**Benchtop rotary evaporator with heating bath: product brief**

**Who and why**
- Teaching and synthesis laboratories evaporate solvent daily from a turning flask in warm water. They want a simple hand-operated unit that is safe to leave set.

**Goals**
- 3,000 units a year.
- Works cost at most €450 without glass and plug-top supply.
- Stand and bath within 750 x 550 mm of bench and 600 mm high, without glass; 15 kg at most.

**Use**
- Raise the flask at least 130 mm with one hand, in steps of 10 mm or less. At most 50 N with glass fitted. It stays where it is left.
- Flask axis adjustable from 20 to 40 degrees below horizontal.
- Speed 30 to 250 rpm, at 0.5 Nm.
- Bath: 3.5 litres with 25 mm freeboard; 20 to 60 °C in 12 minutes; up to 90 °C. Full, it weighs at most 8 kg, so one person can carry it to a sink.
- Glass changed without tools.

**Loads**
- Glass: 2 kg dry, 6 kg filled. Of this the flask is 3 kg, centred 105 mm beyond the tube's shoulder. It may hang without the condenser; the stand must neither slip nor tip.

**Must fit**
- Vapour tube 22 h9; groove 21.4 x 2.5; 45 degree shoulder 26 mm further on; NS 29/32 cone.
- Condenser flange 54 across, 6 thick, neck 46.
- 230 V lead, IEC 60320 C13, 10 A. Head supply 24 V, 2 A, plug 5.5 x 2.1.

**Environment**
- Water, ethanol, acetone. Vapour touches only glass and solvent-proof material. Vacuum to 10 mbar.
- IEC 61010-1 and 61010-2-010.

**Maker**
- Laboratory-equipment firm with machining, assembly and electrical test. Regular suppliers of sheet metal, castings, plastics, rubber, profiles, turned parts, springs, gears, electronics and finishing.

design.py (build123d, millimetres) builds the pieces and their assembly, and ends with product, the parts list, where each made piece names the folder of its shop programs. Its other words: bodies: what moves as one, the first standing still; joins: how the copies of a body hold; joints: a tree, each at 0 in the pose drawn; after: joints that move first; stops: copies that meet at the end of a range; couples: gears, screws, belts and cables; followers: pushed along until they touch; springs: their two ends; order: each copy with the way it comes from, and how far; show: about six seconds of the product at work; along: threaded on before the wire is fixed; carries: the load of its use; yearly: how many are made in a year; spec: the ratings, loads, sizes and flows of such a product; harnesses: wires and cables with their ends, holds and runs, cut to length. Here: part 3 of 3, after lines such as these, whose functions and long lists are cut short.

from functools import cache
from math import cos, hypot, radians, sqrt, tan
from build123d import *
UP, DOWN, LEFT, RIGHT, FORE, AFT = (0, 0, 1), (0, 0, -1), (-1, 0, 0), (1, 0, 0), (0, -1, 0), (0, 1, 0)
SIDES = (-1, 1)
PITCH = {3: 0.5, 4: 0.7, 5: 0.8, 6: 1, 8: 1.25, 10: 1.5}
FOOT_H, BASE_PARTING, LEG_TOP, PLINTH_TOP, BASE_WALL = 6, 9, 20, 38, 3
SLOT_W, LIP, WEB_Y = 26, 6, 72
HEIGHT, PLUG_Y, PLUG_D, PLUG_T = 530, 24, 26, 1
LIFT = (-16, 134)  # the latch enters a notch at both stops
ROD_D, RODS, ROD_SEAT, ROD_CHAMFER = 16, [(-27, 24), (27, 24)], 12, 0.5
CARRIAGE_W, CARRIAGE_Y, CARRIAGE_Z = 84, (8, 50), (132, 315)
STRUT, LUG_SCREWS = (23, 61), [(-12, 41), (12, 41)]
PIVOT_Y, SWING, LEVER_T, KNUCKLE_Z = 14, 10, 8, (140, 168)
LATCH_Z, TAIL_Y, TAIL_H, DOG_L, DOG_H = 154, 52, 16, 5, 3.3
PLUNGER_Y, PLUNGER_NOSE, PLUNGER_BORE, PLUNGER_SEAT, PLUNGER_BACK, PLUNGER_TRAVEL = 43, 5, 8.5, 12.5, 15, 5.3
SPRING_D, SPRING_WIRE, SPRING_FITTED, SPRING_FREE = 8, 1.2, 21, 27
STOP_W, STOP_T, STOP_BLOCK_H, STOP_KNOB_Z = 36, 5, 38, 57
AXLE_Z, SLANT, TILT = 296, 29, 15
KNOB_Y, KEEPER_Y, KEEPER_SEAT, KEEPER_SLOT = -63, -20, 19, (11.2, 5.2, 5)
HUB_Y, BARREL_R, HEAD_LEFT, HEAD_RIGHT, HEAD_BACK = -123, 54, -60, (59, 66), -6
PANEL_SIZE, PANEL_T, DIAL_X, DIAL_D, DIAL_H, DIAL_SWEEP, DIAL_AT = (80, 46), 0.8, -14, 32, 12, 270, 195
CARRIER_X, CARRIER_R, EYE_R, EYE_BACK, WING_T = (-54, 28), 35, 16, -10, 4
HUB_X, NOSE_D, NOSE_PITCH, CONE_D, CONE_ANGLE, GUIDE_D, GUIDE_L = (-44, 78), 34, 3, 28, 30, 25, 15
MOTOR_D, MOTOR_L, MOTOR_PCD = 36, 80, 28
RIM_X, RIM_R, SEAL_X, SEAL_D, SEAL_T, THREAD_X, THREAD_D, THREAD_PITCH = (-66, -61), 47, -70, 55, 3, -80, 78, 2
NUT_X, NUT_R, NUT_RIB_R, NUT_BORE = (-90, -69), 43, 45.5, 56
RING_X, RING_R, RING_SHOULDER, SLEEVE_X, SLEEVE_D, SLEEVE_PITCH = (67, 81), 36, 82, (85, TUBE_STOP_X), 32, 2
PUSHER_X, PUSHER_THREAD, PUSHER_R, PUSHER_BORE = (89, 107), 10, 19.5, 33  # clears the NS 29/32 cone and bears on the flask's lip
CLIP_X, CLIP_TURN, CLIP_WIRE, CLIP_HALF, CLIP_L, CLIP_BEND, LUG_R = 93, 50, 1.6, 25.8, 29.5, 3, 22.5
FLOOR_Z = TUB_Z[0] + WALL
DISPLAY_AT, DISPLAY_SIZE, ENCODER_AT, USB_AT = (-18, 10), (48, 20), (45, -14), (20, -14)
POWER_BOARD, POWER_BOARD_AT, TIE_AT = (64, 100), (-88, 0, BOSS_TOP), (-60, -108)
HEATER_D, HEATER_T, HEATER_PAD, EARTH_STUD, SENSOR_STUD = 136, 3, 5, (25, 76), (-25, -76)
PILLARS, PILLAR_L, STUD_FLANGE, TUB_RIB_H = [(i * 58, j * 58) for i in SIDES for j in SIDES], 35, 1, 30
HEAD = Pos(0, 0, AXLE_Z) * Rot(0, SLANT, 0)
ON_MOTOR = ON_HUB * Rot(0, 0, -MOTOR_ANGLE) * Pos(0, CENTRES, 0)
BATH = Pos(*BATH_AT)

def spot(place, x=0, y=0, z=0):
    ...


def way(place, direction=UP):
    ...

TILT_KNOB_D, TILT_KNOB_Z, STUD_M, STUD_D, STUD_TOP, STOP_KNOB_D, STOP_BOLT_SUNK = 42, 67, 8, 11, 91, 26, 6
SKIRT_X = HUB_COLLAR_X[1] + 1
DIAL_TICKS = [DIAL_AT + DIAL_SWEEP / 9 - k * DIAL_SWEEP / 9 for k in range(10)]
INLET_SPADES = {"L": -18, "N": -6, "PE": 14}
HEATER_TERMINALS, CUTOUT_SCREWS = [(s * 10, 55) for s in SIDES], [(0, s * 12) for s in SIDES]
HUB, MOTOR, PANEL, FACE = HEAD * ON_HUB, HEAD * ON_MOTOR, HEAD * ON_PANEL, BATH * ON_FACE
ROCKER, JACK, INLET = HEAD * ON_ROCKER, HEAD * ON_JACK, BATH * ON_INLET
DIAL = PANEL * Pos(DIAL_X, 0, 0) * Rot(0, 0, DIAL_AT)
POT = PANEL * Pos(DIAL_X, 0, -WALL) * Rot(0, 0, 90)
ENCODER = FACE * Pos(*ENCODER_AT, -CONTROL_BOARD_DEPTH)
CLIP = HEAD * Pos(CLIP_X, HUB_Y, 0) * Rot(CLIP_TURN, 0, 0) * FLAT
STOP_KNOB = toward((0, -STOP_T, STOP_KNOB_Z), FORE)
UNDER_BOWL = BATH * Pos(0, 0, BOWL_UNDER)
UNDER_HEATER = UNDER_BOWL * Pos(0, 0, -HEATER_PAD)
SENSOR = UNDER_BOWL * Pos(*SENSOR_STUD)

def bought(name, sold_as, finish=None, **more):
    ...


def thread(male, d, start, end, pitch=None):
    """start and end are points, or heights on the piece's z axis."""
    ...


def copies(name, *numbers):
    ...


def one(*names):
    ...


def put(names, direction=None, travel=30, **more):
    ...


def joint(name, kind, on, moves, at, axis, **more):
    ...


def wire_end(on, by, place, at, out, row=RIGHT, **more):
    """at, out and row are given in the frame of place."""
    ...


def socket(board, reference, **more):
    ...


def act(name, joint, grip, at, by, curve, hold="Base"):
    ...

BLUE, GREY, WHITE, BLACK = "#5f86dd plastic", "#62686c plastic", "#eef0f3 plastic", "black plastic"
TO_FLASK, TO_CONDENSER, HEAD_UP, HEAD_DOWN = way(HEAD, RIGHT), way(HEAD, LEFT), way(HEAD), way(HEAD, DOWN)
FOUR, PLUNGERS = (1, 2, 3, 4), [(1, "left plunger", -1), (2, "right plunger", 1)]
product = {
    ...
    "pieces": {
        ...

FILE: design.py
        **bought("Potentiometer shaft", "potentiometer 16 mm 10k linear", "aluminium", grams=1),
        **bought("Potentiometer nut", "panel nut M7 x 0.75", "zinc steel", material="mild steel S235", threads=[thread(False, 7, 0, 2, 0.75)]),
        **bought("Switch", "snap-in rocker switch 6 A", BLACK, material="PA6", grams=3),
        **bought("Switch rocker", "snap-in rocker switch 6 A", BLACK, material="PA6", grams=1),
        **bought("Encoder", "rotary encoder EC11 with push switch", "zinc steel", grams=4),
        **bought("Encoder shaft", "rotary encoder EC11 with push switch", "aluminium", grams=1),
        **bought("Display", "LED display, three digits, white, 0.3 W", BLACK, grams=8),
        **bought("Display segments", "LED display, three digits, white, 0.3 W", "white plastic", grams=1),
        **bought("Mains inlet", "snap-in mains inlet C14 250 V 10 A with switch and two fuses T8A", BLACK, material="PA6-GF30 V0", grams=35),
        **bought("Heater", "heating plate 230 V 1400 W, sheathed element on a copper spreader", "copper", material="copper", grams=500,
                 threads=[thread(False, 3, (*p, 0), (*p, -HEATER_PAD)) for p in CUTOUT_SCREWS]),
        **bought("Thermal cut-out", "bimetal thermal cut-out 165 C 250 V 10 A, manual reset", BLACK, grams=6),
        **bought("Temperature sensor", "Pt100 sensor in a ring lug, with leads", "stainless steel", material="stainless steel 304"),
        **bought("Weld stud", "weld stud ISO 13918 PT M4 x 12", "stainless steel", material="stainless steel 304", threads=[thread(True, 4, -1, -12)]),
        **bought("Earth stud", "weld stud ISO 13918 PT M4 x 12", "stainless steel", material="stainless steel 304", threads=[thread(True, 4, -1, -12)]),
        **bought("Lock washer", "serrated lock washer DIN 6798 A 4.3", "stainless steel", material="stainless spring steel 301"),  # drawn flat
        **bought("Pillar", "hexagon spacer M4 x 35", "stainless steel", material="stainless steel 303", threads=[thread(False, 4, 0, PILLAR_L)]),
    },
    "bodies": {
        "frame": one("Base"),  # with the bath, which stands free on its own feet and is carried by its handles
        "carriage": [*one("Carriage", "Strut lug", "Gas spring cylinder", "Gas spring nut", "Pivot pin", "Tilt axle", "Cross pin"), *copies("Ball bushing", *FOUR),
                     *copies("Lug screw", 1, 2), *copies("Spring screw", 1, 2), *copies("Centring spring", 1, 2)],
        "handle": [*one("Lever", "Left grip", "Right grip"), *copies("Grip screw", 1, 2, 3)],
        **{name: copies("Plunger", n) for n, name, s in PLUNGERS},
        "depth stop": one("Stop block", "Stop bar"),
        "stop knob": one("Stop knob", "Stop bolt"),
        "head": [*one("Carrier", "Tilt shoe", "Keeper screw", "Wave washer", "Seal flange", "Seal", "Lip spring", "Ring spring", "Motor plate", "Motor", "Belt", "Speed board",
                      "Upper shell", "Lower shell", "Scale panel", "Potentiometer", "Potentiometer nut", "Switch", "Supply socket", "Socket nut"),
                 *copies("Bearing outer ring", 1, 2), *copies("Motor screw", 1, 2), *copies("Motor washer", 1, 2),
                 *[c for name in ("Carrier screw", "Speed board screw", "Shell insert", "Shell screw") for c in copies(name, *FOUR)]],
        "tilt knob": one("Tilt stud", "Tilt knob"),
        "hub": [*one("Hub", "Tube guide", "Key", "Hub pulley", "Circlip", "Hub collar", "Collar screw", "Tube insert"), *copies("Bearing inner ring", 1, 2)],
        "motor shaft": one("Motor shaft", "Motor pulley", "Pulley screw"),
        "lock ring": one("Lock ring"),
        "push-off nut": one("Push-off nut"),
        "clip": one("Flask clip"),
        "condenser nut": one("Condenser nut"),
        "dial": one("Dial", "Knob ring", "Potentiometer shaft"),
        "rocker": one("Switch rocker"),
        "bath knob": [*one("Bath knob", "Encoder shaft"), "Knob ring-2"],
    },
    "joins": [
        ["Cap plug-1", "Cap-1", "glue"], *[[c, "Carriage-1", "press"] for c in (*copies("Ball bushing", *FOUR), *one("Pivot pin", "Cross pin"))],
        ["Cross pin-1", "Tilt axle-1", "press"],
        ["Stop knob-1", "Stop bolt-1", "overmould"], ["Tilt knob-1", "Tilt stud-1", "overmould"],
        *[[c, "Hub-1", "press"] for c in (*copies("Bearing inner ring", 1, 2), "Tube guide-1")],
        ["Circlip-1", "Hub-1", "snap"], ["Seal-1", "Seal flange-1", "press"],
        *[[c, "Upper shell-1", "press"] for c in copies("Shell insert", *FOUR)],  # knurled inserts are set in hot
        ["Scale panel-1", "Upper shell-1", "glue"],
        ["Dial-1", "Potentiometer shaft-1", "press"], ["Knob ring-1", "Dial-1", "clamp"], ["Knob ring-2", "Bath knob-1", "clamp"],
        ["Switch-1", "Upper shell-1", "snap"],
        *[[c, "Tub-1", "glue"] for c in copies("Bath foot", *FOUR)], ["Console gasket-1", "Console-1", "glue"],
        ["Mains inlet-1", "Tub-1", "snap"], ["Front film-1", "Console-1", "glue"], ["Bath knob-1", "Encoder shaft-1", "press"],
        ["Display-1", "Control board-1", "solder"], ["Encoder-1", "Control board-1", "solder"],
        ["Heater-1", "Bowl-1", "braze"],  # on foil, over its whole face
        *[[c, "Bowl-1", "weld"] for c in (*copies("Weld stud", *FOUR, 5), "Earth stud-1")],  # capacitor-discharge stud welds
    ],
    "joints": [
        # The lift latches at each notch of the rack, not between them
        joint("lift", "slide", "frame", "carriage", (*RODS[0], AXLE_Z), UP, range=LIFT, after={"handle": SWING}, holds_by=one("Rack", "Lever")),
        joint("handle", "hinge", "carriage", "handle", (0, PIVOT_Y, LATCH_Z), UP, range=(-SWING, SWING)),
        *[joint(name, "slide", "carriage", name, (s * PLUNGER_SEAT, PLUNGER_Y, LATCH_Z), (s, 0, 0), range=(0, PLUNGER_TRAVEL)) for n, name, s in PLUNGERS],
        joint("depth stop", "slide", "frame", "depth stop", (0, LIP / 2, STOP_KNOB_Z), UP, range=(0, LIFT[1] - LIFT[0]),
              after={"stop knob": 180, "handle": SWING, "lift": LIFT[1]}, holds_by=one("Stop block", "Column")),
        joint("stop knob", "screw", "depth stop", "stop knob", spot(STOP_KNOB), FORE, pitch=PITCH[6], range=(0, 11 * 360), comes_out=True),
        joint("tilt", "hinge", "carriage", "head", spot(HEAD, y=KNOB_Y), AFT, range=(-TILT, TILT), after={"tilt knob": 180}, holds_by=one("Tilt shoe", "Tilt axle")),
        joint("tilt knob", "screw", "head", "tilt knob", spot(HEAD, 0, KNOB_Y, 25), HEAD_UP, pitch=PITCH[STUD_M], range=(0, 12 * 360), comes_out=True),
        joint("motor", "hinge", "head", "motor shaft", spot(MOTOR, z=CARRIER_X[1]), TO_FLASK),
        joint("rotation", "hinge", "head", "hub", spot(HUB), TO_FLASK),
        # Lock ring and condenser nut are drawn as they sit tight on the glass; empty, they turn on a little further
        joint("tube lock", "screw", "hub", "lock ring", spot(HUB, z=RING_X[1]), TO_FLASK, pitch=NOSE_PITCH, range=(0, 5 * 360), comes_out=True,
              holds_by=one("Lock ring", "Tube insert")),
        joint("push-off", "screw", "lock ring", "push-off nut", spot(HUB, z=CLIP_X), TO_FLASK, pitch=SLEEVE_PITCH, range=(-2 * 360, 9 * 360), comes_out=True),
        joint("clip", "hinge", "push-off nut", "clip", spot(CLIP), way(CLIP, RIGHT), range=(-21, 201), holds_by=one("Flask clip", "Push-off nut")),
        joint("condenser nut", "screw", "head", "condenser nut", spot(HUB, z=THREAD_X), TO_CONDENSER, pitch=THREAD_PITCH, range=(0, 6 * 360), comes_out=True),
        joint("speed", "hinge", "head", "dial", spot(DIAL), way(DIAL, DOWN), range=(DIAL_AT - DIAL_TICKS[0], DIAL_AT - DIAL_TICKS[-1]),
              holds_by=one("Potentiometer", "Potentiometer shaft")),
        joint("power", "hinge", "head", "rocker", spot(ROCKER), way(ROCKER, FORE), range=(0, 18), holds_by=one("Switch", "Switch rocker")),
        # The bath knob is also pushed 0.5 to start and stop the heating
        joint("temperature", "hinge", "frame", "bath knob", spot(ENCODER, z=8), way(FACE, DOWN), holds_by=one("Encoder", "Encoder shaft")),
    ],
    "stops": [
        {"joint": "lift", "at": LIFT[0], "between": one("Carriage", "Stop bar")}, {"joint": "lift", "at": LIFT[1], "between": one("Strut lug", "Rack")},
        {"joint": "depth stop", "at": 0, "between": one("Stop bar", "Base")},
        {"joint": "depth stop", "at": LIFT[1] - LIFT[0], "between": one("Stop bar", "Carriage")},
        *[{"joint": "handle", "at": s * SWING, "between": one("Lever", "Carriage")} for s in SIDES],
        *[{"joint": name, "at": 0, "between": [f"Plunger-{n}", "Carriage-1"]} for n, name, s in PLUNGERS],
        *[{"joint": "tilt", "at": s * TILT, "between": one("Keeper screw", "Tilt axle")} for s in SIDES],
    ],
    "couples": [{"follows": "rotation", "drive": "motor", "between": one("Hub pulley", "Motor pulley"), "belt": "Belt-1"}],
    "springs": [{"copy": "Gas spring rod-1", "from": ["frame", (*STRUT, PLINTH_TOP)], "to": ["carriage", (*STRUT, CARRIAGE_Z[1])]},  # the whole gas spring
                *[{"copy": f"Centring spring-{n}", "from": [name, (s * PLUNGER_BACK, PLUNGER_Y, LATCH_Z)],
                   "to": ["carriage", (s * (PLUNGER_BACK + SPRING_FITTED), PLUNGER_Y, LATCH_Z)]} for n, name, s in PLUNGERS]],
    "followers": [{"joint": name, "between": [f"Plunger-{n}", "Lever-1"], "toward": -1} for n, name, s in PLUNGERS],
    "order": [
        put("Base"), put(copies("Foot", *FOUR), DOWN), put(copies("Guide rod", 1, 2), UP), put(copies("Rod screw", 1, 2), DOWN, 60),
        put(one("Gas spring rod", "Gas spring cylinder"), UP, 30),
        {"group": "carriage", "steps": [
            put("Carriage"), put(copies("Ball bushing", 1, 2), DOWN, 35), put(copies("Ball bushing", 3, 4), UP, 35), put("Lever", FORE, 60), put("Pivot pin", DOWN, 50),
            *[put(copies(piece, n), (s, 0, 0), 45) for piece in ("Plunger", "Centring spring", "Spring screw") for n, name, s in PLUNGERS],
            put("Tilt axle", FORE, 50), put("Cross pin", UP, 40), put("Strut lug", UP), put(copies("Lug screw", 1, 2), UP)]},
        put("@carriage", UP, 430), put("Gas spring nut", UP), put("Rack", path=[(0, 14, 0), (0, 0, 10), (0, 60, 0)]), put("Stop bar", FORE, 30),
        put("Column", UP, 490),
        put(copies("Column screw", *FOUR), DOWN, 60), put("Top plate", UP), put(copies("Column screw", 5, 6, 7, 8), UP),
        put("Cap", UP), put("Cap screw", UP), put("Cap plug", UP), put("Stop block", FORE),
        {"group": "stop knob", "steps": [put("Stop bolt"), put("Stop knob", FORE)]}, put("@stop knob", FORE),  # moulded round its bolt
        put("Left grip", LEFT), put("Right grip", RIGHT), put(copies("Grip screw", 1, 2, 3), RIGHT),
        {"group": "head", "steps": [
            put("Carrier"),
            {"group": "spindle", "steps": [put("Hub"), put("Tube guide", TO_CONDENSER), put(one("Bearing inner ring", "Bearing outer ring"), TO_CONDENSER),
                                           put(["Bearing inner ring-2", "Bearing outer ring-2"], TO_FLASK, 70)]},
            put("@spindle", TO_FLASK, 110), put("Wave washer", TO_CONDENSER),
            put("Seal flange", TO_CONDENSER), put(["Carrier screw-1"], HEAD_UP), put(["Carrier screw-2"], HEAD_DOWN),
            {"group": "motor", "steps": [put("Motor plate"), put(one("Motor", "Motor shaft"), TO_CONDENSER), put(copies("Motor washer", 1, 2), TO_FLASK),
                                         put(copies("Motor screw", 1, 2), TO_FLASK), put("Motor pulley", TO_FLASK), put("Pulley screw", way(MOTOR, RIGHT))]},
            put("@motor", TO_FLASK, 140), put(copies("Carrier screw", 3, 4), TO_FLASK, 60), put("Key", HEAD_DOWN, 6), put("Hub pulley", TO_FLASK, 60),
            put("Circlip", TO_FLASK, 40), put("Belt", in_place="wound"),  # slipped on while the motor is slid in
            put("Hub collar", TO_FLASK, 40), put("Collar screw", HEAD_DOWN, 15), put("Speed board", HEAD_UP, 45), put(copies("Speed board screw", *FOUR), HEAD_UP, 45),
            {"group": "lower shell", "steps": [put("Lower shell"), put("Supply socket", way(JACK)), put("Socket nut", way(JACK, DOWN), 70)]},
            put("@lower shell", HEAD_DOWN, 80),
            {"group": "upper shell", "steps": [
                put("Upper shell"), put(copies("Shell insert", *FOUR), HEAD_DOWN), put("Scale panel", way(PANEL)),
                put(one("Potentiometer", "Potentiometer shaft"), path=[tuple(16 * Vector(way(PANEL, DOWN))), tuple(40 * Vector(HEAD_DOWN))]),
                put("Potentiometer nut", way(PANEL)), {"group": "dial", "steps": [put("Dial"), put("Knob ring", way(PANEL, DOWN))]},
                put("@dial", way(PANEL)), put(one("Switch", "Switch rocker"), way(ROCKER))]},
            put("@upper shell", HEAD_UP, 60), put(copies("Shell screw", *FOUR), HEAD_DOWN, 90),
            {"group": "seal", "steps": [put("Seal"), put("Lip spring", in_place="opened")]}, put("@seal", TO_CONDENSER),
            {"group": "condenser nut", "steps": [put("Condenser nut"), put("Ring spring", TO_FLASK)]}, put("@condenser nut", TO_CONDENSER),
            put("Tube insert", TO_FLASK), put("Lock ring", TO_FLASK), put("Push-off nut", TO_FLASK), put("Flask clip", in_place="opened")]},
        put("Tilt shoe", HEAD_UP), put("@head", FORE, 170), put("Keeper screw", HEAD_DOWN, 65),
        {"group": "tilt knob", "steps": [put("Tilt stud"), put("Tilt knob", HEAD_UP)]}, put("@tilt knob", HEAD_UP, 70),  # moulded round its stud
        {"group": "bath", "steps": [
            {"group": "heated bowl", "steps": [put("Bowl"), put("Heater", DOWN)]}, put("@heated bowl"),
            put([*copies("Weld stud", *FOUR, 5), "Earth stud-1"], DOWN), put("Thermal cut-out", DOWN), put(copies("Cut-out screw", 1, 2), DOWN),
            put("Temperature sensor", DOWN), put(copies("Lock washer", 1, 2), DOWN), put(copies("Stud nut", 1, 2), DOWN), put(copies("Pillar", *FOUR), DOWN),
            {"group": "jacket", "steps": [put("Jacket"), put("Rim gasket", UP)]}, put("@jacket", DOWN, 170),
            {"group": "tub", "steps": [
                put("Tub"), put(copies("Bath foot", *FOUR), DOWN), put("Mains inlet", way(INLET), 40),
                {"group": "console", "steps": [
                    put("Console"), put("Front film", way(FACE)), put("Console gasket", UP, 60),
                    {"group": "control board", "steps": [put("Control board"), put(one("Display", "Display segments"), way(FACE)),
                                                         put(one("Encoder", "Encoder shaft"), way(FACE)), put("Encoder gasket", way(FACE))]},
                    put("@control board", way(FACE, DOWN), 100), put(copies("Control board screw", *FOUR), way(FACE, DOWN), 90),
                    {"group": "bath knob", "steps": [put("Bath knob"), put(["Knob ring-2"], way(FACE, DOWN))]}, put("@bath knob", way(FACE))]},
                put("@console", UP, 60), put(copies("Console screw", 1, 2), UP, 100), put("Power board", UP, 50), put(copies("Power board screw", *FOUR), UP, 50)]},
            put("@tub", DOWN, 120), put(copies("Pillar screw", *FOUR), DOWN, 50)]},  # the bath lies on its rim, and the tub closes it like a lid
        put("@bath", RIGHT, 200),
    ],
    "harnesses": [
        {"name": "Motor leads", "after": "Speed board screw-4",
         "ends": {"motor": wire_end("Motor", "lead", HEAD * Pos(spot(ON_MOTOR, z=-44)) * Rot(45, 0, 0), (0, 0, MOTOR_D / 2), UP), "board": socket("Speed board", "J2")},
         "runs": [["motor", 90, spot(HEAD, -46, -80, -4), spot(HEAD, -47, -77, 24), "board"]],
         "wires": [[net, f"motor.{k}", f"board.{k}", wire, amps] for k, (net, wire, amps) in enumerate(
             [("VM", "AWG22 red", 1.3), ("MOTOR", "AWG22 black", 1.3), ("+5V", "AWG26 orange", 0.01), ("GND", "AWG26 blue", 0.01), ("TACHO", "AWG26 yellow", 0.01)], 1)]},
        {"name": "Head supply", "after": "Socket nut-1",
         "ends": {"jack": wire_end("Supply socket", "solder", JACK, (0, 0, -13), DOWN, pitch=4), "board": socket("Speed board", "J1", after="@lower shell"),
                  "switch": wire_end("Switch", "spade 4.8", ROCKER, (0, 0, -17), DOWN, pitch=7)},
         "holds": {"fork": {"at": spot(HEAD, -29, -80, -12), "along": HEAD_UP}},
         "runs": [["jack", 33, "fork", 65, spot(HEAD, -28, -76, 26), "board"], ["fork", 85, "switch"]],
         "wires": [["DC_IN", "jack.1", "switch.1", "AWG22 red", 1.3], ["+24V", "switch.2", "board.1", "AWG22 red", 1.3], ["GND", "jack.2", "board.2", "AWG22 black", 1.3]]},
        {"name": "Dial leads", "after": "Potentiometer nut-1",
         "ends": {"dial": wire_end("Potentiometer", "solder", POT, (14, 0, -2.6), RIGHT, AFT, pitch=5), "board": socket("Speed board", "J3")},
         "runs": [["dial", 125, spot(HEAD, -14, HUB_Y, 42), spot(HEAD, -16, -85, 38), "board"]],
         "wires": [[net, f"dial.{k}", f"board.{k}", f"AWG26 {colour}", 0.01] for k, (net, colour) in enumerate([("+5V", "red"), ("SPEED", "white"), ("GND", "black")], 1)]},
        {"name": "Bath mains", "after": "Power board screw-4",
         "ends": {"inlet": wire_end("Mains inlet", "spade 6.3", INLET, (-12, 0, -31), DOWN, pins={net: spot(INLET, INLET_SPADES[net], 0, -31) for net in "LN"}),
                  "board": socket("Power board", "J1")},
         "runs": [["inlet", 120, spot(BATH, -55, 84, 50), "board"]],
         "wires": [["L", "inlet.L", "board.1", "1 mm2 brown", 6.2], ["N", "inlet.N", "board.2", "1 mm2 blue", 6.2]]},
        # Earth, heater and sensor leads are long enough to be plugged with the tub held 150 off
        {"name": "Earth lead", "after": "Earth stud-1",
         "ends": {"earth": wire_end("Earth stud", "ring M4", UNDER_BOWL, (*EARTH_STUD, -1), RIGHT, DOWN),
                  "inlet": wire_end("Mains inlet", "spade 6.3", INLET, (INLET_SPADES["PE"], 0, -31), DOWN, after="@tub")},
         "runs": [["earth", 260, spot(BATH, 85, 72, 68), spot(BATH, 118, 62, 90), spot(BATH, 95, 98, 85), spot(BATH, 62, 92, 30), spot(BATH, 32, 66, 24), "inlet"]],
         "wires": [["PE", "inlet.1", "earth.1", "1 mm2 green-yellow silicone"]]},
        {"name": "Heater leads", "after": "Power board screw-4",
         "ends": {"board": socket("Power board", "J2"), "cutout_in": wire_end("Thermal cut-out", "spade 6.3", UNDER_HEATER, (-16, 0, -9), LEFT, UP, after="@tub"),
                  "cutout_out": wire_end("Thermal cut-out", "spade 6.3", UNDER_HEATER, (16, 0, -9), RIGHT, UP, after="@tub"),
                  "heater": wire_end("Heater", "spade 6.3", UNDER_HEATER, (0, HEATER_TERMINALS[0][1], -16), DOWN, pitch=20, after="@tub")},
         "holds": {"fork": {"at": spot(BATH, -48, 30, 50), "along": RIGHT}},
         "runs": [["board", 190, spot(BATH, -104, 76, 50), spot(BATH, -124, 45, 72), spot(BATH, -95, 25, 58), "fork", 100, spot(BATH, -20, 42, 46), spot(BATH, -20, 50, 20), "heater"],
                  ["fork", 80, spot(BATH, -34, 16, 44), spot(BATH, -56, 0, 52), "cutout_in"], ["heater", 150, spot(BATH, 24, 50, 20), spot(BATH, 36, 36, 48), spot(BATH, 62, 10, 50), "cutout_out"]],
         "wires": [["L_HEATER", "board.2", "cutout_in.1", "1 mm2 brown silicone", 6.1], ["L_SAFE", "cutout_out.1", "heater.2", "1 mm2 black silicone", 6.1],
                   ["N", "heater.1", "board.1", "1 mm2 blue silicone", 6.1]]},
        {"name": "Control leads", "after": "Power board screw-4", "ends": {"power": socket("Power board", "J3"), "control": socket("Control board", "J1")},
         "holds": {"tie": {"tie": "Tub-1", "at": spot(BATH, *TIE_AT, FLOOR_Z + 1.6), "along": FORE}}, "runs": [["power", 115, spot(BATH, -76, -74, 48), "tie", 75, "control"]],
         "wires": [[net, f"power.{k}", f"control.{k}", f"AWG24 {colour}", 0.1] for k, (net, colour) in enumerate([("+5V", "red"), ("GND", "black"), ("HEAT", "yellow")], 1)]},
        {"name": "Sensor leads", "after": "Stud nut-2",
         "ends": {"sensor": wire_end("Temperature sensor", "lead", SENSOR, (19, 0, -2.2), RIGHT, AFT), "control": socket("Control board", "J2", after="@tub")},
         "holds": {"tape": {"by": "tape", "on": "Bowl-1", "at": spot(SENSOR, 42, 0, -1.3), "along": RIGHT}},
         "runs": [["sensor", 24, "tape", 280, spot(BATH, 52, -92, 55), spot(BATH, 20, -70, 20), spot(BATH, -25, -90, 18), spot(BATH, 5, -125, 22), "control"]],
         "wires": [["PT100", "sensor.1", "control.1", "AWG26 red PTFE", 0.01], ["GND", "sensor.2", "control.2", "AWG26 white PTFE", 0.01]]},
    ],
    "carries": [{"on": one("Seal flange"), "newtons": 30}, {"on": one("Lock ring"), "newtons": 30}],  # condenser with receiver; filled flask
    "spec": {
        "size": [None, None, HEIGHT], "grams": 12900, "volts": 230, "watts": 1400, "ip": 20, "rpm": 300, "hot": {"Heater-1": 140},
        "mates": [], "wetted": one("Seal", "Bowl"), "meets": ["water", "ethanol", "acetone"], "range_c": [20, 99],
        "loads": [{"joint": "tilt", "newton_metres": 6.3}],  # the filled flask 210 out, with no condenser to balance it
        "work": [{"drive": "motor", "by": "motor", "out": "rotation", "newtons": 500, "rated": 250}],
        "acts": [
            act("slacken tilt knob", "tilt knob", "Tilt knob", spot(HEAD, 0, KNOB_Y, TILT_KNOB_Z + 21), [one("Tilt stud", "Tilt shoe")], [(0, 2000), (20, 40), (180, 20)]),
            act("tilt head", "tilt", "Condenser nut", spot(HUB, z=NUT_X[0] + 10), [one("Carrier", "Tilt axle")], [(0, 4), (TILT, 4)]),
            act("release vapour tube", "tube lock", "Lock ring", spot(HUB, z=SKIRT_X + 3.5), [one("Lock ring", "Tube insert")], [(0, 1800), (30, 200), (60, 20)],
                "Hub collar"),
            act("undo condenser nut", "condenser nut", "Condenser nut", spot(HUB, z=NUT_X[0] + 10), [one("Condenser nut", "Seal flange"), "glass flange on the seal"],
                [(0, 1500), (60, 100), (6 * 360, 40)]),
            act("push flask off", "push-off", "Push-off nut", spot(HUB, z=PUSHER_X[1] - 5), [one("Push-off nut", "Lock ring"), "ground joint"],
                [(-540, 150), (-450, 20), (360, 20), (400, 400), (440, 30), (540, 20)], "Lock ring"),  # first the clip slackens, then the nut meets the flask
            act("swing flask clip", "clip", "Flask clip", spot(CLIP, y=CLIP_L), [one("Flask clip", "Push-off nut")], [(0, 0.05), (53, 0.05)], "Push-off nut"),
            act("unlatch lift", "handle", "Right grip", (0, -140, 125), copies("Centring spring", 1, 2), [(0, 9), (SWING, 16.5)]),
            # Each newton of glass takes one off this push: 25 to 36 with a dry set; with the rated 60 the hand carries 15 to 4
            act("lower the bare head", "lift", "Right grip", (0, -140, 125), [one("Gas spring rod", "Gas spring cylinder"), one("Ball bushing", "Guide rod")],
                [(LIFT[1], 45), (0, 56)]),
            act("slacken depth stop", "stop knob", "Stop knob", spot(STOP_KNOB, z=13), [one("Stop block", "Column")], [(0, 800), (20, 20), (180, 10)]),
            act("key press", "power", "Switch rocker", spot(ROCKER, -5, 0, 4), ["snap action of the switch"], [(0, 0), (8, 4), (10, -1), (18, 0)]),
            act("set speed", "speed", "Dial", spot(DIAL, z=8), ["grease"], [(0, 10), (200, 10)]),
            act("knob detent", "temperature", "Bath knob", spot(FACE, *ENCODER_AT, 8), ["detent of the encoder"], [(0, 0), (5, 12), (13, -6), (18, 0)], "Tub"),
        ],
    },
    "show": [
        {"move": {"handle": SWING}, "seconds": 0.3}, {"move": {"lift": 120}, "seconds": 1.2}, {"move": {"lift": LIFT[0]}, "seconds": 1.3},
        {"move": {"handle": 0}, "seconds": 0.3}, {"move": {"temperature": 120}, "light": True, "seconds": 0.5}, {"move": {"speed": 120}, "seconds": 0.5},
        {"move": {"motor": 3240}, "seconds": 2.5, "steady": True},
    ],
}
